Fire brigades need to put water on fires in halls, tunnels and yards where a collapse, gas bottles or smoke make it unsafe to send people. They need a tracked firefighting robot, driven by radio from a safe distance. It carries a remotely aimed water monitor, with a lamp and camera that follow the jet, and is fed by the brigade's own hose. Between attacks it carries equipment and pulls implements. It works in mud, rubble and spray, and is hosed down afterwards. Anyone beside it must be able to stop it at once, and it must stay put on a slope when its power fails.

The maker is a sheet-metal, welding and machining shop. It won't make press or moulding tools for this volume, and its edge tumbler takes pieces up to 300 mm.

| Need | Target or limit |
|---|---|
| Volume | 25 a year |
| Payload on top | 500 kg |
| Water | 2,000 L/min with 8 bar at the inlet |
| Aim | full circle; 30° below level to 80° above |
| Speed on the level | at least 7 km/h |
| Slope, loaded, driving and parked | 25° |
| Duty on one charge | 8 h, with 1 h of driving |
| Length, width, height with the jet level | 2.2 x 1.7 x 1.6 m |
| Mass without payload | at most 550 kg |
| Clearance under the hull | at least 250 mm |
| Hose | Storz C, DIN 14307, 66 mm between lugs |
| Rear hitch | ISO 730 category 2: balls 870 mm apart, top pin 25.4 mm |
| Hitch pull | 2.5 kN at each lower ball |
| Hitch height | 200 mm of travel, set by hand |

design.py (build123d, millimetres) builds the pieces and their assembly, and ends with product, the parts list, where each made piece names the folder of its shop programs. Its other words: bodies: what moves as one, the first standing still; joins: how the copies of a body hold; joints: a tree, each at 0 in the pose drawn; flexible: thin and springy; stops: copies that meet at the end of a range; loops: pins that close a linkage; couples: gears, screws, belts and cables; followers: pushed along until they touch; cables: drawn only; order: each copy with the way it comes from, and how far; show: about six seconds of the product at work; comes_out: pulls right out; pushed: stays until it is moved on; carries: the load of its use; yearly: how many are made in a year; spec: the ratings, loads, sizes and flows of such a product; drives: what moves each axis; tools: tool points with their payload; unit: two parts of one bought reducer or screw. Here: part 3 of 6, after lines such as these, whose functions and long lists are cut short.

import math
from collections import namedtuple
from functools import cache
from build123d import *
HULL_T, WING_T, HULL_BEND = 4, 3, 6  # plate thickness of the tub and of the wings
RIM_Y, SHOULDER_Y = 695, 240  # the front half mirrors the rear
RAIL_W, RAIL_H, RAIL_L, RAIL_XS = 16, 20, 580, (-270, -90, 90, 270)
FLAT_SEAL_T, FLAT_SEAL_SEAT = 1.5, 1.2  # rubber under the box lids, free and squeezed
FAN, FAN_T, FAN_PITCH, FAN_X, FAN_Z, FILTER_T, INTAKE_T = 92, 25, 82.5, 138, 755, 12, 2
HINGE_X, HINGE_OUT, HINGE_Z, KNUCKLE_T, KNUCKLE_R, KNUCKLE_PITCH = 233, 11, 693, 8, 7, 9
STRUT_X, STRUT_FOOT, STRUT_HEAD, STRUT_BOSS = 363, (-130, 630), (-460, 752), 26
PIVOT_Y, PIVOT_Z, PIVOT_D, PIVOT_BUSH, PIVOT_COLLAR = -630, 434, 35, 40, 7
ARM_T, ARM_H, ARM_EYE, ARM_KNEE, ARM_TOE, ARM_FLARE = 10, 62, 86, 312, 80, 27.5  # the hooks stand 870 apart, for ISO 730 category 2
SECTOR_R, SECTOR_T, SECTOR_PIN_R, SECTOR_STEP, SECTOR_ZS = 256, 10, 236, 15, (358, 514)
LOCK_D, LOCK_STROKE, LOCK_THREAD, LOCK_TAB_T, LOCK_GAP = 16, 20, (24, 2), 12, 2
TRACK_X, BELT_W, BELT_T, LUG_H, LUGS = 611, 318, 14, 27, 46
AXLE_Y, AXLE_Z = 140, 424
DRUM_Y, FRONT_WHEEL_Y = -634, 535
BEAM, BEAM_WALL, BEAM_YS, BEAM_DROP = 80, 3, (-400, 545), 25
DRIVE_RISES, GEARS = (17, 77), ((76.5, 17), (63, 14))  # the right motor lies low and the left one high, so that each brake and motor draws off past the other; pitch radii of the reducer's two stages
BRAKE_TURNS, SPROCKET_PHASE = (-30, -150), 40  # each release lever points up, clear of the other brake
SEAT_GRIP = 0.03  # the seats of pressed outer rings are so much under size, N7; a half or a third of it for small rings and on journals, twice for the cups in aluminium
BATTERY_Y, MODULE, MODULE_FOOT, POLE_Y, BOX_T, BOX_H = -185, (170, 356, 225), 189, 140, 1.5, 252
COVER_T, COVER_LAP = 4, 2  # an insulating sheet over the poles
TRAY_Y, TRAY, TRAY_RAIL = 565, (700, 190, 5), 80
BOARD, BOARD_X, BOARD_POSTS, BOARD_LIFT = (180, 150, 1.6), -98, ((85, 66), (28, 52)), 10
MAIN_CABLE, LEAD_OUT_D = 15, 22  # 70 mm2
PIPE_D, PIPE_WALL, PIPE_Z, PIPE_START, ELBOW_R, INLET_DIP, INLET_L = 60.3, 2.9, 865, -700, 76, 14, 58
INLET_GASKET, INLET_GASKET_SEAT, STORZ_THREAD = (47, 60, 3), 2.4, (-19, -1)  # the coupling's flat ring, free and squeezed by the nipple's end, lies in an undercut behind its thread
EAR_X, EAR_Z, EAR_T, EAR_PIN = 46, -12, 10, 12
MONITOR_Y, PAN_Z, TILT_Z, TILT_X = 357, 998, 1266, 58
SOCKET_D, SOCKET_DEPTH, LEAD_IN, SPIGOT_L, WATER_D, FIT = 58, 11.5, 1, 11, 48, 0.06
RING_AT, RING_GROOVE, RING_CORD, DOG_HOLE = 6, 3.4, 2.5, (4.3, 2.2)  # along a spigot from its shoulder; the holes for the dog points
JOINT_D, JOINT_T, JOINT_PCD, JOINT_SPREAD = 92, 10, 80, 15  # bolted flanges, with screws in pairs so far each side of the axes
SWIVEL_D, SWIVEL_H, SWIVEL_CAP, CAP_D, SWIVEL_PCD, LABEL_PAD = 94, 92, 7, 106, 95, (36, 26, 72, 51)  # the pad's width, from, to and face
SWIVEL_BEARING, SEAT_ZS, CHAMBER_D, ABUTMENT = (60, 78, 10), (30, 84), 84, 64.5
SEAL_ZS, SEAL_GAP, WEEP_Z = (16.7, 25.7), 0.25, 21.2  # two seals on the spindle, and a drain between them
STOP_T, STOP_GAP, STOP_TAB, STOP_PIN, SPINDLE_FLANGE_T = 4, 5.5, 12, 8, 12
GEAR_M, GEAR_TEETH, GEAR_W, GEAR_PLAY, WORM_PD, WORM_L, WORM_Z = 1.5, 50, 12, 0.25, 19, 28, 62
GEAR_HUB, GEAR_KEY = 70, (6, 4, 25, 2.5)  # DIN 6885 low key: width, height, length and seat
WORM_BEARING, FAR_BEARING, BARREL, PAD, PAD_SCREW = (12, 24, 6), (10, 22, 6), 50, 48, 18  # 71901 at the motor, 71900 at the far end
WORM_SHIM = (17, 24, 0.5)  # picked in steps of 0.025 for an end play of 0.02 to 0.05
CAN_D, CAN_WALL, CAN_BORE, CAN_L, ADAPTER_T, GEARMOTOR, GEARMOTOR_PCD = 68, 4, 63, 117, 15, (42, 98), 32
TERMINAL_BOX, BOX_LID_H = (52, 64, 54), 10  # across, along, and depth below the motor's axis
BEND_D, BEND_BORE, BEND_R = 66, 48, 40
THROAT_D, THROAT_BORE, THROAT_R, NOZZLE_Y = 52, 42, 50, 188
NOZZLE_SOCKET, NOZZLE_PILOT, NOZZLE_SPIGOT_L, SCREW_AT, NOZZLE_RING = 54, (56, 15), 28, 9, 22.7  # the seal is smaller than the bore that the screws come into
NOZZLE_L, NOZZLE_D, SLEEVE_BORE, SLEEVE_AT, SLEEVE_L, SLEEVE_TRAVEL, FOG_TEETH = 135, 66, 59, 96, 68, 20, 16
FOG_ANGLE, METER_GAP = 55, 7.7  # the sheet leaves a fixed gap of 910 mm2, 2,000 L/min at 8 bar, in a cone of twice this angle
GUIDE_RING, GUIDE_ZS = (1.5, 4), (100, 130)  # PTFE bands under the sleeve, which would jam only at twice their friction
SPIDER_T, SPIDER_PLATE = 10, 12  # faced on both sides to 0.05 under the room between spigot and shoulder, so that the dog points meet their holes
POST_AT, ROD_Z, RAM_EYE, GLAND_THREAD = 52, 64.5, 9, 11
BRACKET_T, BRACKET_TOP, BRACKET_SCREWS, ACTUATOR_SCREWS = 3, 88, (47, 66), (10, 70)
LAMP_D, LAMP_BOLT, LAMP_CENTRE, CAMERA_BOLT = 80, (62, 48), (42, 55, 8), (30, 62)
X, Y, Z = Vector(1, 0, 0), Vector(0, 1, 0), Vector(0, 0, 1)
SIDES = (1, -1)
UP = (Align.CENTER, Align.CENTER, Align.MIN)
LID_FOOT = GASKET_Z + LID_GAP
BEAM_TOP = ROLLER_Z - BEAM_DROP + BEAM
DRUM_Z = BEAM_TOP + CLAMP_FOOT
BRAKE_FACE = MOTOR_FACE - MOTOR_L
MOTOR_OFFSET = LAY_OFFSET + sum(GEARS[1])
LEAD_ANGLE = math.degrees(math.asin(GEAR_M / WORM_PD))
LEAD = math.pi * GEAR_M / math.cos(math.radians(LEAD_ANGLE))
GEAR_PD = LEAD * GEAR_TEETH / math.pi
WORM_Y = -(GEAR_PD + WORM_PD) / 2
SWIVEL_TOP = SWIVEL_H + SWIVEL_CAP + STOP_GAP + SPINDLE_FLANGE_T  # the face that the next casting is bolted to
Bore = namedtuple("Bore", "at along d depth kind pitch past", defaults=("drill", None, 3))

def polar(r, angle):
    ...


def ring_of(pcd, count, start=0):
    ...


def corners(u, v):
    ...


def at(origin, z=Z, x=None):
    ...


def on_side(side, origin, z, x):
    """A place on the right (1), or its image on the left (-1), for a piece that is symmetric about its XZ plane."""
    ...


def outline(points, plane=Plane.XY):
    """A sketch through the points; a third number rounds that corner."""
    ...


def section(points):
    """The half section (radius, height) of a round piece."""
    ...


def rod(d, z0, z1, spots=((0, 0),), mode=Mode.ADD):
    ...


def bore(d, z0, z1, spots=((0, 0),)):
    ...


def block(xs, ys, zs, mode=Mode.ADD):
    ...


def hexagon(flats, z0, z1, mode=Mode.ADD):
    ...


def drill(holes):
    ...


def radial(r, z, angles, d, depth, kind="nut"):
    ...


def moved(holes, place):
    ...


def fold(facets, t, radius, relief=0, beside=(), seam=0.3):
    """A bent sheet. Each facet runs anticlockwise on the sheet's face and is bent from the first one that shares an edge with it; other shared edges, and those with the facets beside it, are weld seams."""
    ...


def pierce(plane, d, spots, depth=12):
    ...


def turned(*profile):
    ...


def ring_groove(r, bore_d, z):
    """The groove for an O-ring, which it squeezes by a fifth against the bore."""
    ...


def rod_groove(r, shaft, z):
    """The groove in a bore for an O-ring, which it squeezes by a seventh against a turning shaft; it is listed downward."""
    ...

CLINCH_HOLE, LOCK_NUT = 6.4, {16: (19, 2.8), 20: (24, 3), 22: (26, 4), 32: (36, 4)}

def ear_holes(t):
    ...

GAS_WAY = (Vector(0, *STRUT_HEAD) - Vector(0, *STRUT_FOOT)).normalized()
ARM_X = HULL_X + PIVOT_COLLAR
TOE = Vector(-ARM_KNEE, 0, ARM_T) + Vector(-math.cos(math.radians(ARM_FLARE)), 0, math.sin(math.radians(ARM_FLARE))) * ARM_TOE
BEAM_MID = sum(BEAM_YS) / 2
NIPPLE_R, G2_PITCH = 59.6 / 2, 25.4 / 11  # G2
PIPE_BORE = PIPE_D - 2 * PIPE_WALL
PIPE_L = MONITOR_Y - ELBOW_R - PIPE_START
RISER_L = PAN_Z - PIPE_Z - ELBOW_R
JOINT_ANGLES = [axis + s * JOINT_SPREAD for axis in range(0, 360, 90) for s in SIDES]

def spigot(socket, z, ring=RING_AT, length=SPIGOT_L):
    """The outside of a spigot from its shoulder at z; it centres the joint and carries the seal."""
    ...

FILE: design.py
def dog_holes(r, z, angles):
    return radial(r, z, angles, *DOG_HOLE, "dog")


def joint_holes(z, way, d, depth, kind="drill", bend=None):
    """A flange's holes; a casting lacks the pair that its bend stands over."""
    return [Bore((*polar(JOINT_PCD / 2, a), z), way, d, depth, kind) for a in JOINT_ANGLES if bend is None or abs(a - bend) != JOINT_SPREAD]


RISER = ((PIPE_BORE / 2, -RISER_L), (PIPE_D / 2, -RISER_L), (PIPE_D / 2, -JOINT_T - 3), (PIPE_D / 2 + 3, -JOINT_T), (JOINT_D / 2 - 1, -JOINT_T), (JOINT_D / 2, 1 - JOINT_T), (JOINT_D / 2, 0), *spigot(SOCKET_D, 0),
         (WATER_D / 2, SPIGOT_L), (WATER_D / 2, 15 - RISER_L))
RISER_HOLES = joint_holes(-JOINT_T, Z, 6.6, JOINT_T)


@cache
def make_riser():
    with BuildPart() as riser:
        revolve(section(RISER), Axis.Z)
        drill(RISER_HOLES)
    return riser.part


@cache
def make_feed_pipe():
    """Along z from its mitred rear end; y is down."""
    with BuildPart() as pipe:
        rod(PIPE_D, -PIPE_D, PIPE_L)
        bore(PIPE_BORE, -PIPE_D, PIPE_L)
        split(bisect_by=Plane((0, 0, 0), z_dir=Vector(0, *polar(1, 90 + INLET_DIP))))
    return pipe.part


@cache
def make_weld_elbow():
    """EN 10253, from along y at the origin to along z."""
    with BuildPart() as elbow:
        with BuildSketch(Plane.XZ):
            Circle(PIPE_D / 2)
            Circle(PIPE_BORE / 2, mode=Mode.SUBTRACT)
        revolve(axis=Axis((0, 0, ELBOW_R), X), revolution_arc=90)
    return elbow.part


@cache
def make_pipe_ear():
    with BuildPart() as ear:
        extrude(outline([(-EAR_X - 14, EAR_Z + 12, 6), (-EAR_X - 14, EAR_Z - 13, 8), (-18, -39, 20), (18, -39, 20), (EAR_X + 14, EAR_Z - 13, 8), (EAR_X + 14, EAR_Z + 12, 6)]), EAR_T / 2, both=True)
        bore(PIPE_D + 0.3, -EAR_T, EAR_T)
        drill(ear_holes(EAR_T))
    return ear.part


@cache
def make_storz_coupling():
    """Storz C, DIN 14307: 66 between the lugs, G2 inside; z = 0 is the nipple's end."""
    (mouth, undercut), r = STORZ_THREAD, INLET_GASKET[1] / 2
    with BuildPart() as coupling:
        revolve(section([(NIPPLE_R, mouth), (36, mouth), (36, 0), (45, 4), (49, 8), (49, 24), (47, 26), (41, 26), (41, 19), (33, 19), (33, 14), (22.5, 14),
                         (22.5, INLET_GASKET_SEAT), (r, INLET_GASKET_SEAT), (r, undercut), (NIPPLE_R, undercut)]), Axis.Z)
        for s in SIDES:
            block((-11, 11), (s * 33, s * 38), (18, 32))
            block((-11, 11), (s * 33, s * 41), (28, 32))
        with Locations((0, 0, -8)):
            with PolarLocations(38, 4):
                Box(9, 8, 22)
    return coupling.part


def make_storz_seal():
    return turned((22.5, 14), (33, 14), (33, 19), (32, 24), (29, 24), (28, 18), (22.5, 17))


# ---------------------------------------------------------------- worm swivel, the same for pan and tilt: z is the flow, the motor lies along x

WORM_PLACE = at((0, WORM_Y, WORM_Z), X, Y)
ADAPTER_PLACE = WORM_PLACE * Pos(0, 0, BARREL)
SWIVEL_OUTSIDE = ((SWIVEL_D / 2, 0), (SWIVEL_D / 2, SWIVEL_H - 15), (CAP_D / 2, SWIVEL_H - 9), (CAP_D / 2, SWIVEL_H))
# The far bearing is pressed into its short seat through the wider bore, and the worm slides into it; the near one is pressed on the worm, and slides in the bore.
SWIVEL_SEAT, FAR_SEAT, WORM_BORE = SWIVEL_BEARING[1] - SEAT_GRIP, FAR_BEARING[1] - SEAT_GRIP / 2, WORM_BEARING[1] + 0.02
SEAL_LAND, SEAT_TOPS = SWIVEL_BEARING[0] / 2 + SEAL_GAP, [z + SWIVEL_BEARING[2] for z in SEAT_ZS]
SWIVEL_INSIDE = ((CHAMBER_D / 2 + 0.5, SWIVEL_H), (CHAMBER_D / 2, SWIVEL_H - 1), (CHAMBER_D / 2, SEAT_TOPS[0]), (SWIVEL_SEAT / 2 + 0.4, SEAT_TOPS[0]), (SWIVEL_SEAT / 2, SEAT_TOPS[0] - 0.8), (SWIVEL_SEAT / 2, SEAT_ZS[0]), (36, SEAT_ZS[0]),
                 (36, SEAT_ZS[0] - 1), (SEAL_LAND, SEAT_ZS[0] - 1), *rod_groove(SEAL_LAND, SWIVEL_BEARING[0], SEAL_ZS[1]), (SEAL_LAND, WEEP_Z + 1.2), (SEAL_LAND + 1.5, WEEP_Z + 1.2), (SEAL_LAND + 1.5, WEEP_Z - 1.2), (SEAL_LAND, WEEP_Z - 1.2),
                 *rod_groove(SEAL_LAND, SWIVEL_BEARING[0], SEAL_ZS[0]), (SEAL_LAND, SOCKET_DEPTH + 0.5), (SOCKET_D / 2, SOCKET_DEPTH + 0.5), (SOCKET_D / 2, 2 * LEAD_IN), (SOCKET_D / 2 + LEAD_IN, 0))
CAP_TAPS = [Bore((*p, SWIVEL_H), -Z, 5, 9, "tap") for p in ring_of(SWIVEL_PCD, 6)]
PAD_TAPS = moved([Bore((*p, 0), -Z, 4, 8, "tap") for p in corners(PAD_SCREW, PAD_SCREW)], ADAPTER_PLACE)
FOOT_TAPS = joint_holes(0, Z, 6, 17, "tap")
WEEP_HOLE = radial(SWIVEL_D / 2, WEEP_Z, (270,), 2.4, SWIVEL_D / 2 - SEAL_LAND - 1, "drill")
NIPPLE_TAP = radial(SWIVEL_D / 2, WORM_Z - 12, (140,), 6, 5.5)
WORM_SEATS = (6 - BARREL, BARREL - 2 - WORM_SHIM[2] - WORM_BEARING[2])
BORE_STEP, STEP_DRILL = WORM_SEATS[0] + FAR_BEARING[2] + 1, (23.5, 118)  # the drill's cone leads into the far seat
STEP_CONE = (STEP_DRILL[0] - FAR_SEAT) / 2 / math.tan(math.radians(STEP_DRILL[1] / 2))
WORM_ROOM = ((0, WORM_SEATS[0]), (FAR_SEAT / 2, WORM_SEATS[0]), (FAR_SEAT / 2, BORE_STEP - STEP_CONE), (STEP_DRILL[0] / 2, BORE_STEP), (WORM_BORE / 2, BORE_STEP), (WORM_BORE / 2, BARREL - 0.5), (WORM_BORE / 2 + 0.5, BARREL), (0, BARREL))
WORM_EXIT = [Bore((-BARREL, WORM_Y, WORM_Z), X, 18, 8)]
# The outer rings are pressed into housing and cap beforehand; the spindle slides through the inner rings, so no force passes the balls.
GEAR_TIP, JOURNAL, GEAR_TOP = GEAR_PD / 2 + GEAR_M, SWIVEL_BEARING[0] / 2 - 0.005, WORM_Z + GEAR_W / 2
SPINDLE_THREAD, FLANGE_Z = (SWIVEL_BEARING[0], 1.5, SEAT_TOPS[1] + 5, SWIVEL_TOP - 1), SWIVEL_TOP - SPINDLE_FLANGE_T / 2
SPINDLE = ((WATER_D / 2, SOCKET_DEPTH + 1), (JOURNAL - 0.8, SOCKET_DEPTH + 1), (JOURNAL, SOCKET_DEPTH + 3.2), (JOURNAL, GEAR_TOP), (ABUTMENT / 2, GEAR_TOP), (ABUTMENT / 2, SEAT_ZS[1]), (JOURNAL, SEAT_ZS[1]), (JOURNAL, SWIVEL_TOP - 1),
           *spigot(SOCKET_D, SWIVEL_TOP), (WATER_D / 2, SWIVEL_TOP + SPIGOT_L))
DOG_ANGLES = (135, 315)
SPINDLE_HOLES = dog_holes(SWIVEL_BEARING[0] / 2, FLANGE_Z, DOG_ANGLES)  # spotted through the flange once that is tight
GEAR_KEY_PLANE = Plane((JOURNAL - GEAR_KEY[3], 0, GEAR_TOP - 2 - GEAR_KEY[2] / 2), x_dir=Z, z_dir=X)
# The stop ring's tab floats between two cap screws, and pins in the flange carry it from one to the other: so the pan keeps a whole turn.
STOP_ANGLE, STOP_FLOAT, STOP_PINS, STOP_PIN_DEPTH = 90, 17.5, ((270,), (35, 180)), 12
FLANGE_TAPS, FLANGE_SET_TAPS = joint_holes(SWIVEL_TOP, -Z, 6, SPINDLE_FLANGE_T, "nut"), radial(JOINT_D / 2, FLANGE_Z, DOG_ANGLES, 6, JOINT_D / 2 - JOURNAL + 0.5)
STOP_HOLES = [radial(JOINT_D / 2, FLANGE_Z, angles, STOP_PIN, STOP_PIN_DEPTH, "ream") for angles in STOP_PINS]
CAP_LOW, CAP_PILOT = SEAT_ZS[1] - SWIVEL_H, CHAMBER_D / 2 - 0.05
SWIVEL_COVER = ((SWIVEL_SEAT / 2 + 0.4, CAP_LOW), (CAP_PILOT - 0.5, CAP_LOW), (CAP_PILOT, CAP_LOW + 0.5), (CAP_PILOT, 0), (CAP_D / 2, 0), (CAP_D / 2, SWIVEL_CAP - 1), (CAP_D / 2 - 1, SWIVEL_CAP), (ABUTMENT / 2 + 0.2, SWIVEL_CAP),
                (ABUTMENT / 2 + 0.2, SEAT_TOPS[1] - SWIVEL_H + 1), (36, SEAT_TOPS[1] - SWIVEL_H + 1), (36, SEAT_TOPS[1] - SWIVEL_H), (SWIVEL_SEAT / 2, SEAT_TOPS[1] - SWIVEL_H), (SWIVEL_SEAT / 2, CAP_LOW + 0.8))
COVER_HOLES = [Bore((*p, SWIVEL_CAP), -Z, 5.5, SWIVEL_CAP) for p in ring_of(SWIVEL_PCD, 6)]
WORM_JOURNAL, FAR_JOURNAL, WORM_HUB = (WORM_BEARING[0] + SEAT_GRIP / 3) / 2, FAR_BEARING[0] / 2 - 0.005, (9.5, 24)  # the hub holds the set screw: its radius and where it begins
WORM_SHANK, WORM_TIP, WORM_ROOT = 7.5, WORM_PD / 2 + GEAR_M, WORM_PD / 2 - 1.25 * GEAR_M
WORM = ((0, -BARREL - 10), (3.2, -BARREL - 10), (4, -BARREL - 9.2), (4, -BARREL - 3.5), (3.1, -BARREL - 3.5), (3.1, -BARREL - 1), (4.6, -BARREL - 1), (FAR_JOURNAL, -BARREL - 0.6), (FAR_JOURNAL, WORM_SEATS[0] + FAR_BEARING[2]),
        (FAR_JOURNAL + 1.5, WORM_SEATS[0] + FAR_BEARING[2]), (FAR_JOURNAL + 1.5, WORM_SEATS[0] + FAR_BEARING[2] + 1), (WORM_SHANK, WORM_SEATS[0] + FAR_BEARING[2] + 2),
        (WORM_SHANK, -WORM_L / 2), (WORM_TIP, 3 - WORM_L / 2), (WORM_TIP, WORM_L / 2), (WORM_SHANK, WORM_L / 2), (WORM_SHANK, WORM_HUB[1]), WORM_HUB, (WORM_HUB[0], WORM_SEATS[1] - 1), (WORM_SHANK, WORM_SEATS[1] - 1),
        (WORM_SHANK, WORM_SEATS[1]), (WORM_JOURNAL, WORM_SEATS[1]), (WORM_JOURNAL, BARREL - 1.5), (5.5, BARREL - 1), (0, BARREL - 1))
WORM_SET_Z, MOTOR_STUB = BARREL - 14, 32
WORM_HOLES = [Bore((0, 0, BARREL - 1), -Z, 8, 20, "ream"), Bore((WORM_HUB[0], 0, WORM_SET_Z), -X, 4, 6.5, "nut")]
CAN_RING, SHAFT_SEAL = 11.5, (8, 20, 5)

CAN_PLUG = CAN_BORE / 2 - 0.3
ADAPTER = ((SHAFT_SEAL[1] / 2, -2), (11.6, -2), (11.96, -1.6), (11.96, 0), (CAN_D / 2, 0), (CAN_D / 2, 3), (CAN_PLUG, 3), *ring_groove(CAN_PLUG, CAN_BORE, CAN_RING), (CAN_PLUG, ADAPTER_T - 0.7), (CAN_PLUG - 0.7, ADAPTER_T),
           (12.53, ADAPTER_T), (12.53, ADAPTER_T - 3), (SHAFT_SEAL[1] / 2, ADAPTER_T - 3))
CAN_SCREW_Z, MOTOR_SCREW_SINK = 6.8, (7.5, 4.5)
ADAPTER_HOLES = ([Bore((*p, ADAPTER_T), -Z, 4.5, ADAPTER_T) for p in corners(PAD_SCREW, PAD_SCREW) + ring_of(GEARMOTOR_PCD, 4)] + radial(CAN_PLUG, CAN_SCREW_Z, (0, 90, 180, 270), 3, 6.5, "tap"))
GEARMOTOR_TAPS = [Bore((*p, 0), Z, 4, 8, "tap") for p in ring_of(GEARMOTOR_PCD, 4)]
BOX_MID, GLAND_DROP = CAN_L - TERMINAL_BOX[1] / 2 - 4, 41
BOX_SCREWS = [(u, BOX_MID + v) for u, v in corners(TERMINAL_BOX[0] / 2 - 5, TERMINAL_BOX[1] / 2 - 5)]
CAN_GLANDS = [[Bore((GLAND_DROP, s * TERMINAL_BOX[0] / 2, BOX_MID + z), -Y * s, 16.3, 6) for s, z in box] for box in (((-1, -11.5), (-1, 11.5)), ((1, 8), (-1, 8)))]  # pan: both to the rear; tilt: one each side
BOX_FACE = Plane((TERMINAL_BOX[2], 0, 0), x_dir=Y, z_dir=X)
BOX_TAPS = [Bore((TERMINAL_BOX[2], *p), -X, 3, 8, "tap") for p in BOX_SCREWS]
CAN_HOLES = radial(CAN_D / 2, CAN_SCREW_Z, (90, 180, 270), 3.4, 4, "drill")
CLIP_EYE, CLIP_T = (14, 5.5), 1.2  # from the screw to the middle of the cable


def build_barrel(stock=0):
    """The worm's barrel, the motor's pad and the pad for the rating plate, drafted from the parting."""
    wide, low, high, face = LABEL_PAD
    for s in SIDES:
        loft([outline([(CHAMBER_D / 2, low + draft), (face - draft, low + draft), (face - draft, high - draft), (CHAMBER_D / 2, high - draft)], Plane.YZ.offset(x)) for x, draft in ((0, 0), (s * wide / 2, 0.4))])
    with Locations(WORM_PLACE * Rot(180, 0, 0)):
        Cone(21, 19.8, BARREL, align=UP)
    loft([outline([(*p, r) for p in corners(half, half)], Plane(WORM_PLACE * Pos(0, 0, z))) for half, r, z in ((PAD / 2 + 0.8, 10.5, 0), (PAD / 2 - 0.4 - stock * 1.2 / BARREL, 9, BARREL + stock))])


@cache
def make_swivel_housing():
    with BuildPart() as housing:
        revolve(section([(0, 0), *SWIVEL_OUTSIDE, (0, SWIVEL_H)]), Axis.Z)
        build_barrel()
        revolve(section([(0, SWIVEL_H), *SWIVEL_INSIDE, (0, 0)]), Axis.Z, mode=Mode.SUBTRACT)
        add(WORM_PLACE * turned(*WORM_ROOM), mode=Mode.SUBTRACT)
        drill(WORM_EXIT + CAP_TAPS + PAD_TAPS + FOOT_TAPS + WEEP_HOLE + NIPPLE_TAP)
    return housing.part


def gear_outline(offset):
    """Involute teeth of 20 degrees, so far off the wheel's middle plane; there they lie further out, round the worm. One points at the worm."""
    throat, turn = offset ** 2 / WORM_PD, math.degrees(2 * offset * math.tan(math.radians(LEAD_ANGLE)) / GEAR_PD) - 90
    involute = lambda r: math.tan(a := math.acos(min(GEAR_PD / 2 * math.cos(math.radians(20)) / r, 1))) - a
    half = lambda r: math.degrees((LEAD / 2 - GEAR_PLAY + 2 * throat * math.tan(math.radians(20))) / GEAR_PD + involute(GEAR_PD / 2) - involute(r))
    radii, edges = [r + throat for r in (GEAR_PD / 2 - 1.25 * GEAR_M, GEAR_PD / 2, GEAR_TIP)], []
    flanks = [[Vector(*polar(r, turn + 360 * k / GEAR_TEETH + s * half(r)), WORM_Z + offset) for r in radii[::-s]] for k in range(GEAR_TEETH) for s in (-1, 1)]
    for a, b in zip(flanks, flanks[1:] + flanks[:1]):
        edges += [Edge.make_three_point_arc(*a), Edge.make_line(a[2], b[0])]
    return Wire(edges)


@cache
def make_worm_wheel():
    """Throated, so that the worm bears along lines: 360 MPa at the tilt drive's rating."""
    wide, high, _, seat = GEAR_KEY
    with BuildPart() as wheel:
        add(Solid.make_loft([gear_outline(k * GEAR_W / 2) for k in (-1, 0, 1)]))
        revolve(section([(0, SEAT_TOPS[0]), (ABUTMENT / 2, SEAT_TOPS[0]), (GEAR_HUB / 2, SEAT_TOPS[0] + 3), (GEAR_HUB / 2, WORM_Z - GEAR_W / 2), (0, WORM_Z - GEAR_W / 2)]), Axis.Z)
        bore(SWIVEL_BEARING[0], 0, GEAR_TOP)
        block((0, JOURNAL - seat + high + 0.2), (-wide / 2, wide / 2), (0, GEAR_TOP), Mode.SUBTRACT)
    return wheel.part


@cache
def make_swivel_spindle():
    with BuildPart() as spindle:
        revolve(section(SPINDLE), Axis.Z)
        with BuildSketch(GEAR_KEY_PLANE):
            SlotOverall(GEAR_KEY[2], GEAR_KEY[0])
        extrude(amount=GEAR_KEY[1], mode=Mode.SUBTRACT)
        drill(SPINDLE_HOLES)
    return spindle.part


def spindle_flange(bore_d):
    """Its half section, with this diameter in the thread."""
    under, plain = SWIVEL_TOP - SPINDLE_FLANGE_T, JOURNAL + 0.03
    return ((plain + 0.4, SEAT_TOPS[1]), (ABUTMENT / 2, SEAT_TOPS[1]), (ABUTMENT / 2, under), (JOINT_D / 2 - 1, under), (JOINT_D / 2, under + 1), (JOINT_D / 2, SWIVEL_TOP), (bore_d / 2, SWIVEL_TOP), (bore_d / 2, SPINDLE_THREAD[2] + 2),
            (plain, SPINDLE_THREAD[2] + 1), (plain, SEAT_TOPS[1] + 0.4))


@cache
def make_spindle_flange():
    """Screws down on the upper bearing, and carries the next casting."""
    with BuildPart() as flange:
        revolve(section(spindle_flange(SPINDLE_THREAD[0])), Axis.Z)
        drill(FLANGE_TAPS + FLANGE_SET_TAPS + sum(STOP_HOLES, []))
    return flange.part


@cache
def make_stop_ring():
    """Lies loose on the cap; its tab points along x and is bent up outside the flange."""
    out, high, half = JOINT_D / 2 + 1.5 + STOP_T, 26, STOP_TAB / 2
    with BuildPart() as ring:
        fold([[(0, half, 0), (out, half, 0), (out, -half, 0), (0, -half, 0)], [(out, -half, 0), (out, half, 0), (out, half, high), (out, -half, high)]], STOP_T, STOP_T)
        rod(ABUTMENT + 14, 0, STOP_T)
        bore(ABUTMENT + 0.6, 0, STOP_T)
    return ring.part


def worm_gap(r):
    return LEAD / 2 + 2 * (r - WORM_PD / 2) * math.tan(math.radians(20))


@cache
def make_worm():
    """Single start, right hand; a gap faces +x at z = 0."""
    top = WORM_TIP + 0.3
    gap = section([(WORM_ROOT, -worm_gap(WORM_ROOT) / 2), (top, -worm_gap(top) / 2), (top, worm_gap(top) / 2), (WORM_ROOT, worm_gap(WORM_ROOT) / 2)])
    turn = Solid.sweep(gap.face(), Wire([Edge.make_helix(LEAD, LEAD, WORM_PD / 2)]), is_frenet=True)
    with BuildPart() as worm:
        with Locations(Rot(0, 0, 37)):
            add(turned(*WORM))
        for k in range(-4, 4):
            add(turn.moved(Pos(0, 0, k * LEAD)), mode=Mode.SUBTRACT)
        drill(WORM_HOLES)
    return worm.part


@cache
def make_swivel_cap():
    with BuildPart() as cap:
        revolve(section(SWIVEL_COVER), Axis.Z)
        drill(COVER_HOLES)
    return cap.part


@cache
def make_motor_adapter():
    with BuildPart() as adapter:
        revolve(section(ADAPTER), Axis.Z)
        drill(ADAPTER_HOLES)
        bore(MOTOR_SCREW_SINK[0], 0, MOTOR_SCREW_SINK[1], ring_of(GEARMOTOR_PCD, 4))
    return adapter.part


@cache
def make_gear_motor():
    d, length = GEARMOTOR
    with BuildPart() as motor:
        revolve(section([(4.05, -2.5), (12.5, -2.5), (12.5, 0), (d / 2, 0), (d / 2, 38), (d / 2 - 1, 38), (d / 2 - 1, length - 12), (d / 2 - 4, length - 12), (d / 2 - 4, length), (0, length), (0, 12), (4.05, 12)]), Axis.Z)
        drill(GEARMOTOR_TAPS)
    return motor.part


@cache
def make_gear_motor_shaft():
    with BuildPart() as shaft:
        rod(8, -MOTOR_STUB, 11.9)
        block((3, 5), (-4, 4), (-MOTOR_STUB, 16 - MOTOR_STUB), Mode.SUBTRACT)
    return shaft.part


def box_outline(edge, z, r=4):
    return outline([(u, BOX_MID + v, r) for u, v in corners(TERMINAL_BOX[0] / 2 - edge, TERMINAL_BOX[1] / 2 - edge)], BOX_FACE.offset(z))


def box_room(z):
    """The terminal box's hollow, clear of the corner screws."""
    a, b = TERMINAL_BOX[0] / 2 - 6, TERMINAL_BOX[1] / 2 - CAN_WALL
    return outline([(s * u, BOX_MID + s * v) for s in SIDES for u, v in ((a, 6 - b), (a, b - 6), (a - 5, b), (5 - a, b))], BOX_FACE.offset(z))


CAN = ((0, 3), (CAN_D / 2, 3), (CAN_D / 2, CAN_L, 4), (0, CAN_L + 2))
CAN_ROOM = ((0, 3), (CAN_D / 2 - CAN_WALL, 3), (CAN_D / 2 - CAN_WALL, CAN_L - CAN_WALL, 2), (0, CAN_L + 2 - CAN_WALL))


@cache
def make_motor_can(k):
    """Along z from the adapter's face; the terminal box stands out toward x."""
    with BuildPart() as can:
        revolve(section(CAN), Axis.Z)
        extrude(box_outline(0, 0), TERMINAL_BOX[2] - 12, dir=-X)
        revolve(section(CAN_ROOM), Axis.Z, mode=Mode.SUBTRACT)
        revolve(section([(0, 3), (CAN_BORE / 2 + LEAD_IN, 3), (CAN_BORE / 2, 3 + LEAD_IN), (CAN_BORE / 2, ADAPTER_T + 6), (0, ADAPTER_T + 6)]), Axis.Z, mode=Mode.SUBTRACT)
        extrude(box_room(0), TERMINAL_BOX[2] - 12, dir=-X, mode=Mode.SUBTRACT)
        drill(CAN_GLANDS[k] + CAN_HOLES + BOX_TAPS)
    return can.part


@cache
def make_box_gasket():
    with BuildPart() as gasket:
        extrude(box_outline(0, 0), FLAT_SEAL_T, dir=X)
        extrude(box_room(0), FLAT_SEAL_T, dir=X, mode=Mode.SUBTRACT)
        pierce(BOX_FACE, 3.2, BOX_SCREWS)
    return gasket.part


@cache
def make_box_lid():
    with BuildPart() as lid:
        extrude(box_outline(0, FLAT_SEAL_SEAT), BOX_LID_H, dir=X)
        pierce(BOX_FACE, 3.4, BOX_SCREWS, 20)
    return lid.part


@cache
def make_cable_clip():
    with BuildPart() as clip:
        block((-4.5, CLIP_EYE[0]), (-4.5, 4.5), (0, CLIP_T))
        with Locations(at((CLIP_EYE[0], 0, CLIP_EYE[1]), Y)):
            Cylinder(CLIP_EYE[1], 9)
            Cylinder(4, 9, mode=Mode.SUBTRACT)
        bore(3.4, 0, CLIP_T)
    return clip.part


# ---------------------------------------------------------------- monitor castings

LOOP_RISE = TILT_Z - PAN_Z - SWIVEL_TOP
LOOP_SPIGOT = at((TILT_X, 0, LOOP_RISE), -X, -Y)
LOOP_FLANGE = LOOP_SPIGOT * Rot(180, 0, 0)
OUTLET_X = TILT_X - SWIVEL_TOP
OUTLET_SOCKET, OUTLET_SPIGOT = at((OUTLET_X, 0, 0), -X, -Y), at((0, NOZZLE_Y, 0), Y, Z)
SOCKET = ((0, 0), (SOCKET_D / 2 + LEAD_IN, 0), (SOCKET_D / 2, LEAD_IN), (SOCKET_D / 2, SOCKET_DEPTH), (0, SOCKET_DEPTH))
NOZZLE_SPIGOT = [((NOZZLE_PILOT[0] - FIT) / 2, 0), ((NOZZLE_PILOT[0] - FIT) / 2, NOZZLE_PILOT[1]), ((NOZZLE_SOCKET - FIT) / 2, NOZZLE_PILOT[1]), *spigot(NOZZLE_SOCKET, 0, NOZZLE_RING, NOZZLE_SPIGOT_L)[1:]]
NOZZLE_ANGLES = range(30, 360, 60)
LOOP_HOLES = [joint_holes(JOINT_T, -Z, 6.6, JOINT_T, bend=0), moved(joint_holes(-JOINT_T, Z, 6.6, JOINT_T, bend=270), LOOP_SPIGOT)]
OUTLET_HOLES = [moved(joint_holes(JOINT_T, -Z, 6.6, JOINT_T, bend=180), OUTLET_SOCKET), moved(dog_holes(NOZZLE_SPIGOT[0][0], SCREW_AT, NOZZLE_ANGLES), OUTLET_SPIGOT)]
STRAIGHT, LOOP_FOOT, LOOP_STRAIGHT = 13, 9, 4  # from a flange's face to the first bend: of the outlet, and of the loop's lower and upper end
SEAT_CUTTER, SEAT_R, SEAT_START = (40, 4), BEND_D / 2 + 21.6, 70


def s_bend(start, heading, r1, end, end_heading, r2):
    """A right-hand arc, a straight and a left-hand arc in the XY plane, between two points and their headings."""
    c1, c2 = Vector(start) + Vector(polar(r1, heading - 90)), Vector(end) + Vector(polar(r2, end_heading + 90))
    way = math.degrees(math.atan2((c2 - c1).Y, (c2 - c1).X) - math.asin((r1 + r2) / (c2 - c1).length))
    first = [c1 + Vector(polar(r1, a + 90)) for a in (heading, (heading + way) / 2, way)]
    last = [c2 + Vector(polar(r2, a - 90)) for a in (way, (way + end_heading) / 2, end_heading)]
    return Edge.make_three_point_arc(*first), Edge.make_line(first[2], last[0]), Edge.make_three_point_arc(*last)


def duct(plane, edges, diameters):
    """A round body along lines and arcs; the lines may taper."""
    parts = []
    for edge, d0, d1 in zip(edges, diameters, diameters[1:]):
        edge = plane * edge
        mouth = Plane(edge @ 0, x_dir=plane.z_dir, z_dir=edge % 0)
        if edge.geom_type == GeomType.CIRCLE:
            parts.append(Solid.revolve(Face(Wire.make_circle(d0 / 2, mouth)), math.degrees(edge.length / edge.radius), Axis(edge.arc_center, (edge % 0).cross(edge % 0.1))))
        else:
            parts.append(Solid.make_cylinder(d0 / 2, edge.length, mouth) if d0 == d1 else Solid.make_cone(d0 / 2, d1 / 2, edge.length, mouth))
    return parts[0].fuse(*parts[1:])


def loop_duct(d, before=0, after=0):
    end = (TILT_X + LOOP_STRAIGHT, LOOP_RISE)
    return duct(Plane.XZ, [Edge.make_line((0, -before), (0, LOOP_FOOT)), *s_bend((0, LOOP_FOOT), 90, BEND_R, end, 180, BEND_R), Edge.make_line(end, (TILT_X - after, LOOP_RISE))], [d] * 6)


def outlet_duct(d0, d1, before=0, after=0):
    a, b = (OUTLET_X - STRAIGHT, 0), (0, NOZZLE_Y - 14)
    return duct(Plane.XY, [Edge.make_line((OUTLET_X + before, 0), a), *s_bend(a, 180, BEND_R, b, 90, THROAT_R), Edge.make_line(b, (0, NOZZLE_Y + after))], [d0, d0, d0, d1, d1, d1])


def cast_flange():
    """Its face lies at z = 0; its back is coned for the draft."""
    return turned((0, 0), (JOINT_D / 2, 0), (JOINT_D / 2, JOINT_T + 1.5, 1), (BEND_D / 2 + 1.5, JOINT_T + 3), (BEND_D / 2 - 1.5, JOINT_T + 6), (0, JOINT_T + 6))


def head_seat(bend):
    """What is cut off a flange's back for the screw heads: all round but under the bend."""
    with BuildPart() as seat:
        with BuildSketch(Plane.XY.offset(JOINT_T)):
            SlotArc(CenterArc((0, 0), SEAT_R, bend + SEAT_START, 360 - 2 * SEAT_START), SEAT_CUTTER[0])
        extrude(amount=SEAT_CUTTER[1])
    return seat.part


def shoulder(d, pipe):
    return [(0, -16), (pipe / 2 - 5, -16), (d / 2, -6), (d / 2, 0)]


@cache
def make_monitor_loop():
    """Stands on the pan spindle and carries the tilt swivel."""
    with BuildPart() as loop:
        add([loop_duct(BEND_D), cast_flange(), LOOP_FLANGE * cast_flange()])
        add([head_seat(0), LOOP_FLANGE * head_seat(90)], mode=Mode.SUBTRACT)
        add(turned((0, 0), *spigot(SOCKET_D, 0), (0, SPIGOT_L)).moved(LOOP_SPIGOT))
        add(loop_duct(BEND_BORE, 1, SPIGOT_L + 1), mode=Mode.SUBTRACT)
        add(turned(*SOCKET), mode=Mode.SUBTRACT)
        drill(sum(LOOP_HOLES, []))
    return loop.part


@cache
def make_outlet_bend():
    """About the tilt axis; brings the water back to the middle and forward."""
    with BuildPart() as bend:
        add([outlet_duct(BEND_D, THROAT_D), OUTLET_SOCKET * cast_flange()])
        add(OUTLET_SOCKET * head_seat(180), mode=Mode.SUBTRACT)
        add(turned(*shoulder(THROAT_D + 10, THROAT_D), *NOZZLE_SPIGOT, (0, NOZZLE_SPIGOT_L)).moved(OUTLET_SPIGOT))
        add(outlet_duct(BEND_BORE, THROAT_BORE, 1, NOZZLE_SPIGOT_L + 1), mode=Mode.SUBTRACT)
        add(turned(*SOCKET).moved(OUTLET_SOCKET), mode=Mode.SUBTRACT)
        drill(sum(OUTLET_HOLES, []))
    return bend.part


# ---------------------------------------------------------------- nozzle: z along the jet from its rear face, x up, y to the right

SLEEVE_STOP, SLEEVE_RING, SPIDER_TOP = SLEEVE_AT - SLEEVE_TRAVEL, sum(GUIDE_ZS) / 2, NOZZLE_SPIGOT_L + SPIDER_T
NOZZLE_COLLAR, SLEEVE_LAND, BRACKET_Y = NOZZLE_SOCKET / 2 + 10.5, SLEEVE_BORE / 2 - 0.25, NOZZLE_D / 2
FOG_RISE, LIP_R, GUIDE_ROOT = 1 / math.tan(math.radians(FOG_ANGLE)), SLEEVE_LAND - 1.5, SLEEVE_BORE / 2 - GUIDE_RING[0] - 0.02
THROAT_Z = NOZZLE_L - (LIP_R - THROAT_BORE / 2) * FOG_RISE
GUIDE_GROOVES = [[(r, z + s * (GUIDE_RING[1] / 2 + 0.1)) for r, s in ((SLEEVE_LAND, -1), (GUIDE_ROOT, -1), (GUIDE_ROOT, 1), (SLEEVE_LAND, 1))] for z in GUIDE_ZS]
NOZZLE = ((NOZZLE_PILOT[0] / 2 + 0.7, 0), (NOZZLE_COLLAR - 1, 0), (NOZZLE_COLLAR, 1), (NOZZLE_COLLAR, 29), (BRACKET_Y, 32), (BRACKET_Y, SLEEVE_STOP), (SLEEVE_LAND, SLEEVE_STOP), *GUIDE_GROOVES[0],
          *ring_groove(SLEEVE_LAND, SLEEVE_BORE, SLEEVE_RING), *GUIDE_GROOVES[1], (SLEEVE_LAND, NOZZLE_L - 1), (SLEEVE_LAND - 1, NOZZLE_L), (LIP_R, NOZZLE_L), (THROAT_BORE / 2, THROAT_Z), (THROAT_BORE / 2, SPIDER_TOP),
          (NOZZLE_SOCKET / 2, SPIDER_TOP), (NOZZLE_SOCKET / 2, NOZZLE_PILOT[1] + 3), (NOZZLE_PILOT[0] / 2, NOZZLE_PILOT[1] + 0.3), (NOZZLE_PILOT[0] / 2, 1.5))
NOZZLE_SET_TAPS = radial(NOZZLE_COLLAR, SCREW_AT, NOZZLE_ANGLES, 6, 10)  # 8 bar puts 330 N on each dog point, and this joint carries no bending
NOZZLE_TAPS = [h for z in BRACKET_SCREWS for h in radial(BRACKET_Y, z, (90, 270), 5, 6.5, "tap")]
SLEEVE = ((SLEEVE_BORE / 2 + 0.7, 0), (32, 0), (33, 1), (33, SLEEVE_L - 26), (40, SLEEVE_L - 22), (40, SLEEVE_L - 1), (39, SLEEVE_L), (33, SLEEVE_L), (SLEEVE_BORE / 2, SLEEVE_L - 8), (SLEEVE_BORE / 2, 1.5))
SLEEVE_TAP = [hole._replace(past=1.7) for hole in radial(40, POST_AT, (0,), 6, 7.6, "tap")]  # flat-bottomed: the bore under it slides on a guide ring
FOG_SLOT = (5, 8)  # width and depth; with the sleeve drawn back the teeth stand in the sheet, and turn part of it into the middle of the cone
BAFFLE_L, BAFFLE_R, BAFFLE_STEM = 107, 22, 7  # the ring between its rim and the sleeve is a third wider than the gap, so the sleeve only shapes the jet
BAFFLE_CONE = [(r, THROAT_Z - SPIDER_TOP + METER_GAP / math.sin(math.radians(FOG_ANGLE)) + (r - THROAT_BORE / 2) * FOG_RISE) for r in (BAFFLE_STEM, BAFFLE_R)]
BAFFLE = ((0, -SPIDER_T), (3.6, -SPIDER_T), (4, 1.2 - SPIDER_T), (4, -2.5), (3.1, -2.5), (3.1, 0), (BAFFLE_STEM, 0), *BAFFLE_CONE, (BAFFLE_R, BAFFLE_L - 2), (BAFFLE_R - 2, BAFFLE_L), (0, BAFFLE_L))
BAFFLE_HOLES = [Bore((s * 12, 0, BAFFLE_L), -Z, 4, 5) for s in SIDES]  # for a pin spanner
SPIDER_TAP = [Bore((0, 0, SPIDER_T), -Z, 8, SPIDER_T, "nut")]
POST = (6.4, 12, ROD_Z - RAM_EYE / 2 - 40)
ACTUATOR_ZS = (-48, 96)
ACTUATOR_TAPS = [Bore((BRACKET_TOP, 0, z), -X, 5, 6, "tap") for z in ACTUATOR_SCREWS]
LAMP_PLACE, CAMERA_PLACE = Pos(LAMP_BOLT[1], BRACKET_Y + BRACKET_T, LAMP_BOLT[0]), Pos(CAMERA_BOLT[1], -BRACKET_Y - BRACKET_T, CAMERA_BOLT[0])
LAMP_TAP, CAMERA_TAP = [Bore((0, 0, 0), Y, 8, 14, "tap")], [Bore((0, 0, 0), -Y, 6, 10, "tap")]


@cache
def make_nozzle_body():
    with BuildPart() as body:
        revolve(section(NOZZLE), Axis.Z)
        drill(NOZZLE_SET_TAPS + NOZZLE_TAPS)
    return body.part


@cache
def make_nozzle_sleeve():
    with BuildPart() as piece:
        revolve(section(SLEEVE), Axis.Z)
        with Locations((0, 0, SLEEVE_L)):
            with PolarLocations(34, FOG_TEETH, 180 / FOG_TEETH):
                Box(20, FOG_SLOT[0], 2 * FOG_SLOT[1], mode=Mode.SUBTRACT)
        drill(SLEEVE_TAP)
    return piece.part


@cache
def make_baffle():
    with BuildPart() as baffle:
        revolve(section(BAFFLE), Axis.Z)
        drill(BAFFLE_HOLES)
    return baffle.part


@cache
def make_nozzle_spider(stock=0):
    with BuildPart() as spider:
        with BuildSketch(Plane.XY.offset(-stock)):
            Circle(7.5)
            with PolarLocations(0, 3):
                Rectangle(NOZZLE_SOCKET, 5, align=(Align.MIN, Align.CENTER))
            Circle(NOZZLE_SOCKET / 2 - 0.15, mode=Mode.INTERSECT)
        extrude(amount=SPIDER_T + 2 * stock)
        if not stock:
            drill(SPIDER_TAP)
    return spider.part


@cache
def make_nozzle_bracket(side):
    """A cheek with half of the roof: the right one carries the lamp, the left one the camera."""
    y, top = BRACKET_Y + BRACKET_T, BRACKET_TOP + BRACKET_T
    (z0, z1), leg, seam = ACTUATOR_ZS, (BRACKET_SCREWS[0] - 8, BRACKET_SCREWS[1] + 8), sum(ACTUATOR_SCREWS) / 2
    roof = (z0, seam - 0.5) if side > 0 else (seam + 0.5, z1)
    head = [(top, roof[0]), (top, roof[1]), (top - 10, roof[1]), (top - 10, z1)] if side > 0 else [(top - 10, z0), (top - 10, roof[0]), (top, roof[0]), (top, roof[1])]
    cheek = head + [(46, z1), (36, leg[1]), (-10, leg[1]), (-10, leg[0]), (39, leg[0]), (44, 0), (58, z0)]
    ys = sorted((side * y, -side * (y - 8)))
    with BuildPart() as bracket:
        fold([[(top, ys[0], roof[0]), (top, ys[1], roof[0]), (top, ys[1], roof[1]), (top, ys[0], roof[1])], [(x, side * y, z) for x, z in cheek[::-side]]], BRACKET_T, BRACKET_T)
        drill([Bore((0, -y, z), Y, 5.5, 2 * y) for z in BRACKET_SCREWS] + [Bore((top, 0, z), -X, 5.5, BRACKET_T) for z in ACTUATOR_SCREWS])
        drill([Bore(LAMP_PLACE.position, -Y, 9, BRACKET_T), Bore(CAMERA_PLACE.position, Y, 6.6, BRACKET_T)])
    return bracket.part


@cache
def make_actuator_case():
    z0, z1 = ACTUATOR_ZS
    with BuildPart() as case:
        extrude(outline([(BRACKET_TOP - 18 + u, v, 5) for u, v in corners(18, 15)], Plane.XY.offset(z0)), z1 - z0, dir=Z)
        rod(12, z0 - 10, z0, [(BRACKET_TOP - 10, 0)])
        bore(14.1, z1 - 30 - SLEEVE_TRAVEL - 0.2, z1 - 20, [(ROD_Z, 0)])
        bore(12.1, z1 - 20, z1, [(ROD_Z, 0)])
        drill(ACTUATOR_TAPS)
    return case.part


@cache
def make_actuator_rod():
    z1, eye = ACTUATOR_ZS[1], SLEEVE_AT + POST_AT
    with BuildPart() as ram:
        rod(14, z1 - 30, z1 - 20, [(ROD_Z, 0)])
        rod(12, z1 - 20, eye - 12, [(ROD_Z, 0)])
        block((ROD_Z - 4, ROD_Z + 4), (-4.4, 4.4), (eye - 13, eye - 5))
        with Locations(at((ROD_Z, 0, eye), X)):
            Cylinder(9, RAM_EYE)
            Cylinder(3.05, RAM_EYE, mode=Mode.SUBTRACT)
    return ram.part


@cache
def make_lamp():
    """Round, with cooling fins behind, on a stalk; about its fixing bolt."""
    r = LAMP_D / 2
    with BuildPart() as lamp:
        with Locations(LAMP_CENTRE):
            add(turned((0, -36), (r - 6, -36, 24), (r, 8), (r, 24), (r - 4, 26), (r - 4, 24), (0, 24)))
            with Locations(*[(0, y, -26) for y in range(-27, 28, 9)]):
                Box(LAMP_D, 4.5, 44, mode=Mode.SUBTRACT)
            add(turned((0, -26), (r - 16, -26, 14), (r - 10, 0), (0, 0)))
        block((-7, LAMP_CENTRE[0] - r + 6), (LAMP_CENTRE[1] - 12, LAMP_CENTRE[1] + 12), (-4, LAMP_CENTRE[2] + 10))
        with Locations(at((0, 0, 0), Y)):
            Cylinder(9, LAMP_CENTRE[1] + 22, align=UP)
        drill(LAMP_TAP)
    return lamp.part


@cache
def make_camera():
    with BuildPart() as camera:
        block((-9, 9), (-22, 0), (-12, 12))
        extrude(outline([(14 + u, v - 40, 6) for u, v in corners(21, 20)], Plane.XY.offset(-26)), 56, dir=Z)
        rod(30, 30, 44, [(14, -40)])
        bore(22, 41, 44, [(14, -40)])
        drill(CAMERA_TAP)
    return camera.part


# ---------------------------------------------------------------- battery and electrics

BOX_X, BOX_Y = RAIL_XS[-1] + MODULE[0] / 2 + 5, MODULE_FOOT + 18
MODULE_TOP = MODULE[2] + 6
MODULE_TAPS = [Bore((0, s * POLE_Y, MODULE_TOP), -Z, 8, 14, "tap") for s in SIDES] + [Bore((0, 0, BOX_H - BOX_T), -Z, 6, 14, "tap")]
POLE_SPAN, BUSBAR_T = RAIL_XS[1] - RAIL_XS[0], 3
LUG_REACH = 20
LEAD_OUTS = [(x, POLE_Y - LUG_REACH) for x in (RAIL_XS[0], RAIL_XS[-1])] + [(0, -90)]
# Units on the rear tray: middle x, and their feet
CONVERTER_X, CONVERTER_FEET = -260, corners(58, 58)
RADIO_X, RADIO_FEET = 35, [(0, -58), (0, 58)]
BMS_X, BMS_FEET = 120, [(0, -58), (0, 58)]
CONTACTOR_AT, CHARGER_AT, CONTACTOR_FEET = (215, 32), (215, -42), [(-34, 0), (34, 0)]
FUSE_AT, FUSE_FEET = (235, -50), [(0, -48), (0, 48)]  # on the battery's cover, with its nuts 28 from the nearest busbar
BRANCH_X = 312
INVERTER_X, INVERTER_FEET, FOOT_H = 175, corners(118, 54), 4
REAR_UNITS = [((CONVERTER_X, 0), CONVERTER_FEET), ((RADIO_X, 0), RADIO_FEET), ((BMS_X, 0), BMS_FEET), (CONTACTOR_AT, CONTACTOR_FEET), (CHARGER_AT, CONTACTOR_FEET), ((BRANCH_X, 0), RADIO_FEET)]
REAR_FEET = [(x + u, y + v) for (x, y), feet in REAR_UNITS for u, v in feet]
FRONT_FEET = [(s * INVERTER_X + u, v) for s in SIDES for u, v in INVERTER_FEET]
BOARD_HOLES = [p for half in BOARD_POSTS for p in corners(*half)]
BOARD_FEET = [(BOARD_X + u, v) for u, v in BOARD_HOLES]
BOARD_SOCKETS = {"supply": (-70, 64), "stop": (-48, 64), "contactor": (-30, 64), "right brake": (-12, 64), "left brake": (6, 64), "fans": (26, 64), "radio": (46, 64), "can": (68, 64),
                 "monitor": (-12, -64), "lamp": (36, -64), "encoders": (62, -64)}
TRAY_SCREWS = [(x, s * TRAY_RAIL) for x in (RAIL_XS[0], RAIL_XS[-1]) for s in SIDES]
REAR_TRAY_TAPS = [Bore((*p, TRAY[2]), -Z, d, TRAY[2], "nut") for d, spots in ((5, REAR_FEET), (3, BOARD_FEET)) for p in spots]
FRONT_TRAY_TAPS = [Bore((*p, TRAY[2]), -Z, 5, TRAY[2], "nut") for p in FRONT_FEET]


@cache
def make_battery_box():
    low, high = ([Vector(*p, z) for p in corners(BOX_X, BOX_Y)[::-1]] for z in (0, BOX_H))
    with BuildPart() as box:
        fold([low] + [[low[(k + 1) % 4], low[k], high[k], high[(k + 1) % 4]] for k in range(4)], BOX_T, BOX_T, relief=1.5)
        bore(9, 0, BOX_T, [(x, s * MODULE_FOOT) for x in RAIL_XS for s in SIDES])
    return box.part


@cache
def make_battery_cover():
    with BuildPart() as cover:
        extrude(outline([(*p, 4) for p in corners(BOX_X + COVER_LAP, BOX_Y + COVER_LAP)]), COVER_T, dir=Z)
        bore(6.6, 0, COVER_T, [(x, 0) for x in RAIL_XS])
        bore(LEAD_OUT_D, 0, COVER_T, LEAD_OUTS)
        bore(5.5, 0, COVER_T, [(FUSE_AT[0] + u, FUSE_AT[1] + v) for u, v in FUSE_FEET])
    return cover.part


@cache
def make_battery_module():
    with BuildPart() as module:
        Box(*MODULE, align=UP)
        block((-30, 30), (-MODULE_FOOT - 11, MODULE_FOOT + 11), (0, 10))
        bore(9, 0, 10, [(0, s * MODULE_FOOT) for s in SIDES])
        rod(24, MODULE[2], MODULE_TOP, [(0, s * POLE_Y) for s in SIDES])
        rod(24, MODULE[2], BOX_H - BOX_T)
        drill(MODULE_TAPS)
    return module.part

@cache
def make_busbar():
    with BuildPart() as bar:
        with BuildSketch():
            SlotCenterToCenter(POLE_SPAN, 25)
        extrude(amount=BUSBAR_T)
        bore(9, 0, BUSBAR_T, [(s * POLE_SPAN / 2, 0) for s in SIDES])
    return bar.part


@cache
def make_cable_lug():
    with BuildPart() as lug:
        extrude(outline([(-11, -29), (11, -29), (11, 11, 10), (-11, 11, 10)]), BUSBAR_T, dir=Z)
        rod(MAIN_CABLE + 1, 0, 15, [(0, -LUG_REACH)])
        bore(8.4, 0, BUSBAR_T)
    return lug.part


@cache
def make_tray(rear):
    with BuildPart() as tray:
        extrude(outline([(*p, 10) for p in corners(TRAY[0] / 2, TRAY[1] / 2)]), TRAY[2], dir=Z)
        bore(9, 0, TRAY[2], TRAY_SCREWS)
        drill(REAR_TRAY_TAPS if rear else FRONT_TRAY_TAPS)
    return tray.part


def build_unit(size, feet):
    """A case on a foot plate."""
    u, v = (max(max(abs(p[k]) for p in feet) + 7, size[k] / 2) for k in (0, 1))
    extrude(outline([(*p, 5) for p in corners(u, v)]), FOOT_H, dir=Z)
    extrude(outline([(*p, 4) for p in corners(size[0] / 2, size[1] / 2)]), size[2], dir=Z)
    bore(5.5, 0, FOOT_H, feet)


INVERTER_POLES = {name: (-80 + 40 * k, -38) for k, name in enumerate(("B-", "B+", "U", "V", "W"))}


@cache
def make_inverter():
    with BuildPart() as inverter:
        build_unit((220, 130, 70), INVERTER_FEET)
        rod(18, 70, 84, INVERTER_POLES.values())
        block((-30, 30), (20, 48), (70, 88))  # keyed signal plug
        for s in SIDES:
            for x in range(45, 101, 11):
                block((s * x, s * (x + 4)), (-10, 58), (70, 82))
    return inverter.part


@cache
def make_converter():
    with BuildPart() as converter:
        build_unit((100, 128, 45), CONVERTER_FEET)
        for x in range(-44, 45, 11):
            block((x - 1.5, x + 1.5), (-60, 35), (45, 62))
        block((-35, 35), (42, 60), (45, 58))  # terminals
    return converter.part


@cache
def make_small_unit(high):
    with BuildPart() as unit:
        build_unit((70, 100, high), RADIO_FEET)
        block((-22, 22), (24, 42), (high, high + 10))  # keyed plug
        rod(9, high, high + 12, [(s * 18, -34) for s in SIDES])
    return unit.part


@cache
def make_contactor():
    with BuildPart() as contactor:
        build_unit((50, 56, 12), CONTACTOR_FEET)
        rod(54, 0, 58)
        rod(22, 58, 76, [(s * 14, 0) for s in SIDES])  # boots over the studs
    return contactor.part


CHARGER_POLES = dict(zip(("in-", "out-", "out+", "in+"), corners(14, 14)[::-1]))


@cache
def make_charge_contactor():
    with BuildPart() as contactor:
        build_unit((50, 56, 44), CONTACTOR_FEET)
        rod(14, 44, 56, CHARGER_POLES.values())
    return contactor.part


@cache
def make_fuse_holder():
    with BuildPart() as holder:
        build_unit((32, 82, 34), FUSE_FEET)
    return holder.part


@cache
def make_isolator():
    """About its hole in the front plate."""
    with BuildPart() as isolator:
        extrude(outline([(*p, 4) for p in corners(35, 33)], Plane.XY.offset(-HULL_T)), 48, dir=-Z)
        rod(32, -HULL_T, 10)
        block((-14, 14), (-5, 5), (10, 30))  # handle
        rod(11, -HULL_T - 60, -HULL_T - 48, [(s * 24, 0) for s in SIDES])
    return isolator.part


@cache
def make_controller_board():
    with BuildPart() as board:
        extrude(outline(corners(BOARD[0] / 2, BOARD[1] / 2)), BOARD[2], dir=Z)
        bore(3.2, 0, BOARD[2], BOARD_HOLES)
    return board.part


@cache
def make_standoff():
    with BuildPart() as standoff:
        hexagon(5.5, 0, BOARD_LIFT)
        rod(3, -6, 0)
        bore(3, 3, BOARD_LIFT)
    return standoff.part


@cache
def make_fan():
    with BuildPart() as fan:
        for z in (0, FAN_T - 4):
            extrude(outline([(*p, 5) for p in corners(FAN / 2, FAN / 2)], Plane.XY.offset(z)), 4, dir=Z)
        rod(FAN - 1, 0, FAN_T)
        rod(9, 0, FAN_T, corners(FAN_PITCH / 2, FAN_PITCH / 2))
        bore(FAN - 4, 0, FAN_T)
        bore(4.3, 0, FAN_T, corners(FAN_PITCH / 2, FAN_PITCH / 2))
        rod(36, 0, FAN_T - 1)
        with PolarLocations(31, 4, 45):
            Box(28, 4, 3, align=UP)
        with Locations((0, 0, 14)):
            with PolarLocations(29, 7):
                Box(26, 22, 1.2, rotation=(40, 0, 0))
    return fan.part


@cache
def make_fan_filter():
    """A frame round a water-repellent mat, with a shallow round recess each side."""
    with BuildPart() as unit:
        extrude(outline([(*p, 5) for p in corners(FAN / 2, FAN / 2)]), FILTER_T, dir=Z)
        for z in (0, FILTER_T - 2):
            bore(FAN - 6, z, z + 2)
        bore(4.3, 0, FILTER_T, corners(FAN_PITCH / 2, FAN_PITCH / 2))
    return unit.part


def make_stop_body():
    return turned((0, -47), (10, -47), (10, -14), (11, -14), (11, 0), (29, 0), (29, 2), (15, 2), (15, 10), (0, 10))


def make_stop_head():
    return turned((0, 10), (15.1, 10), (15.1, 6), (24, 6), (24, 36, 7), (0, 37))


@cache
def make_panel_nut(d):
    flats, high = LOCK_NUT[d]
    with BuildPart() as nut:
        hexagon(flats, -high, 0)
        bore(d, -high, 0)
    return nut.part


def make_charging_socket():
    return turned((0, -38), (13, -38), (13, -14), (16, -14), (16, 0), (22, 0), (22, 3), (19, 3), (19, 12, 3), (0, 12))


# ---------------------------------------------------------------- where the copies stand

OVER = Rot(180, 0, 0)
WINGS = [(1, 1), (-1, -1), (-1, 1), (1, -1)]
HINGES = [at((s * HINGE_X, -RIM_Y - HINGE_OUT, HINGE_Z), -X, -Y) for s in SIDES]
LID_LUGS = [at((s * HINGE_X, RIM_Y, LID_FOOT), Z, Y) for s in SIDES]
GAS_PINS = [on_side(s, (STRUT_X, *p), -X, Y) for p in (STRUT_FOOT, STRUT_HEAD) for s in SIDES]
GAS_SPRINGS = [at((s * (STRUT_X - 6), *STRUT_FOOT), X, GAS_WAY) for s in SIDES]
ARMS = [on_side(s, (ARM_X, PIVOT_Y, PIVOT_Z), X, Y) for s in SIDES]
HOOK_AT = TOE - Vector(math.sin(math.radians(ARM_FLARE)), 0, math.cos(math.radians(ARM_FLARE))) * ARM_T
LOCK_AT = Vector(0, PIVOT_Y - SECTOR_PIN_R, PIVOT_Z)
LOCK_TAB = at(LOCK_AT + X * (SECTOR_T / 2 + LOCK_GAP), X, Y)
DRIVES = [on_side(s, (0, AXLE_Y, AXLE_Z), X, (0, *polar(1, rise))) for s, rise in zip(SIDES, DRIVE_RISES)]
AXLES = [on_side(s, (0, AXLE_Y, AXLE_Z), X, (0, *polar(1, SPROCKET_PHASE))) for s in SIDES]
MOTORS = [p * Pos(MOTOR_OFFSET, 0, 0) * Rot(0, 0, 90) for p in DRIVES]
BRAKES = [p * Rot(0, 0, turn) * Pos(0, 0, BRAKE_FACE) * OVER for p, turn in zip(MOTORS, BRAKE_TURNS)]
CLAMPS = [at((s * TRACK_X, DRUM_Y, DRUM_Z), X, Z) for s in SIDES]
BEAMS = [at((s * TRACK_X, BEAM_MID, BEAM_TOP - BEAM / 2), -Y, X) for s in SIDES]
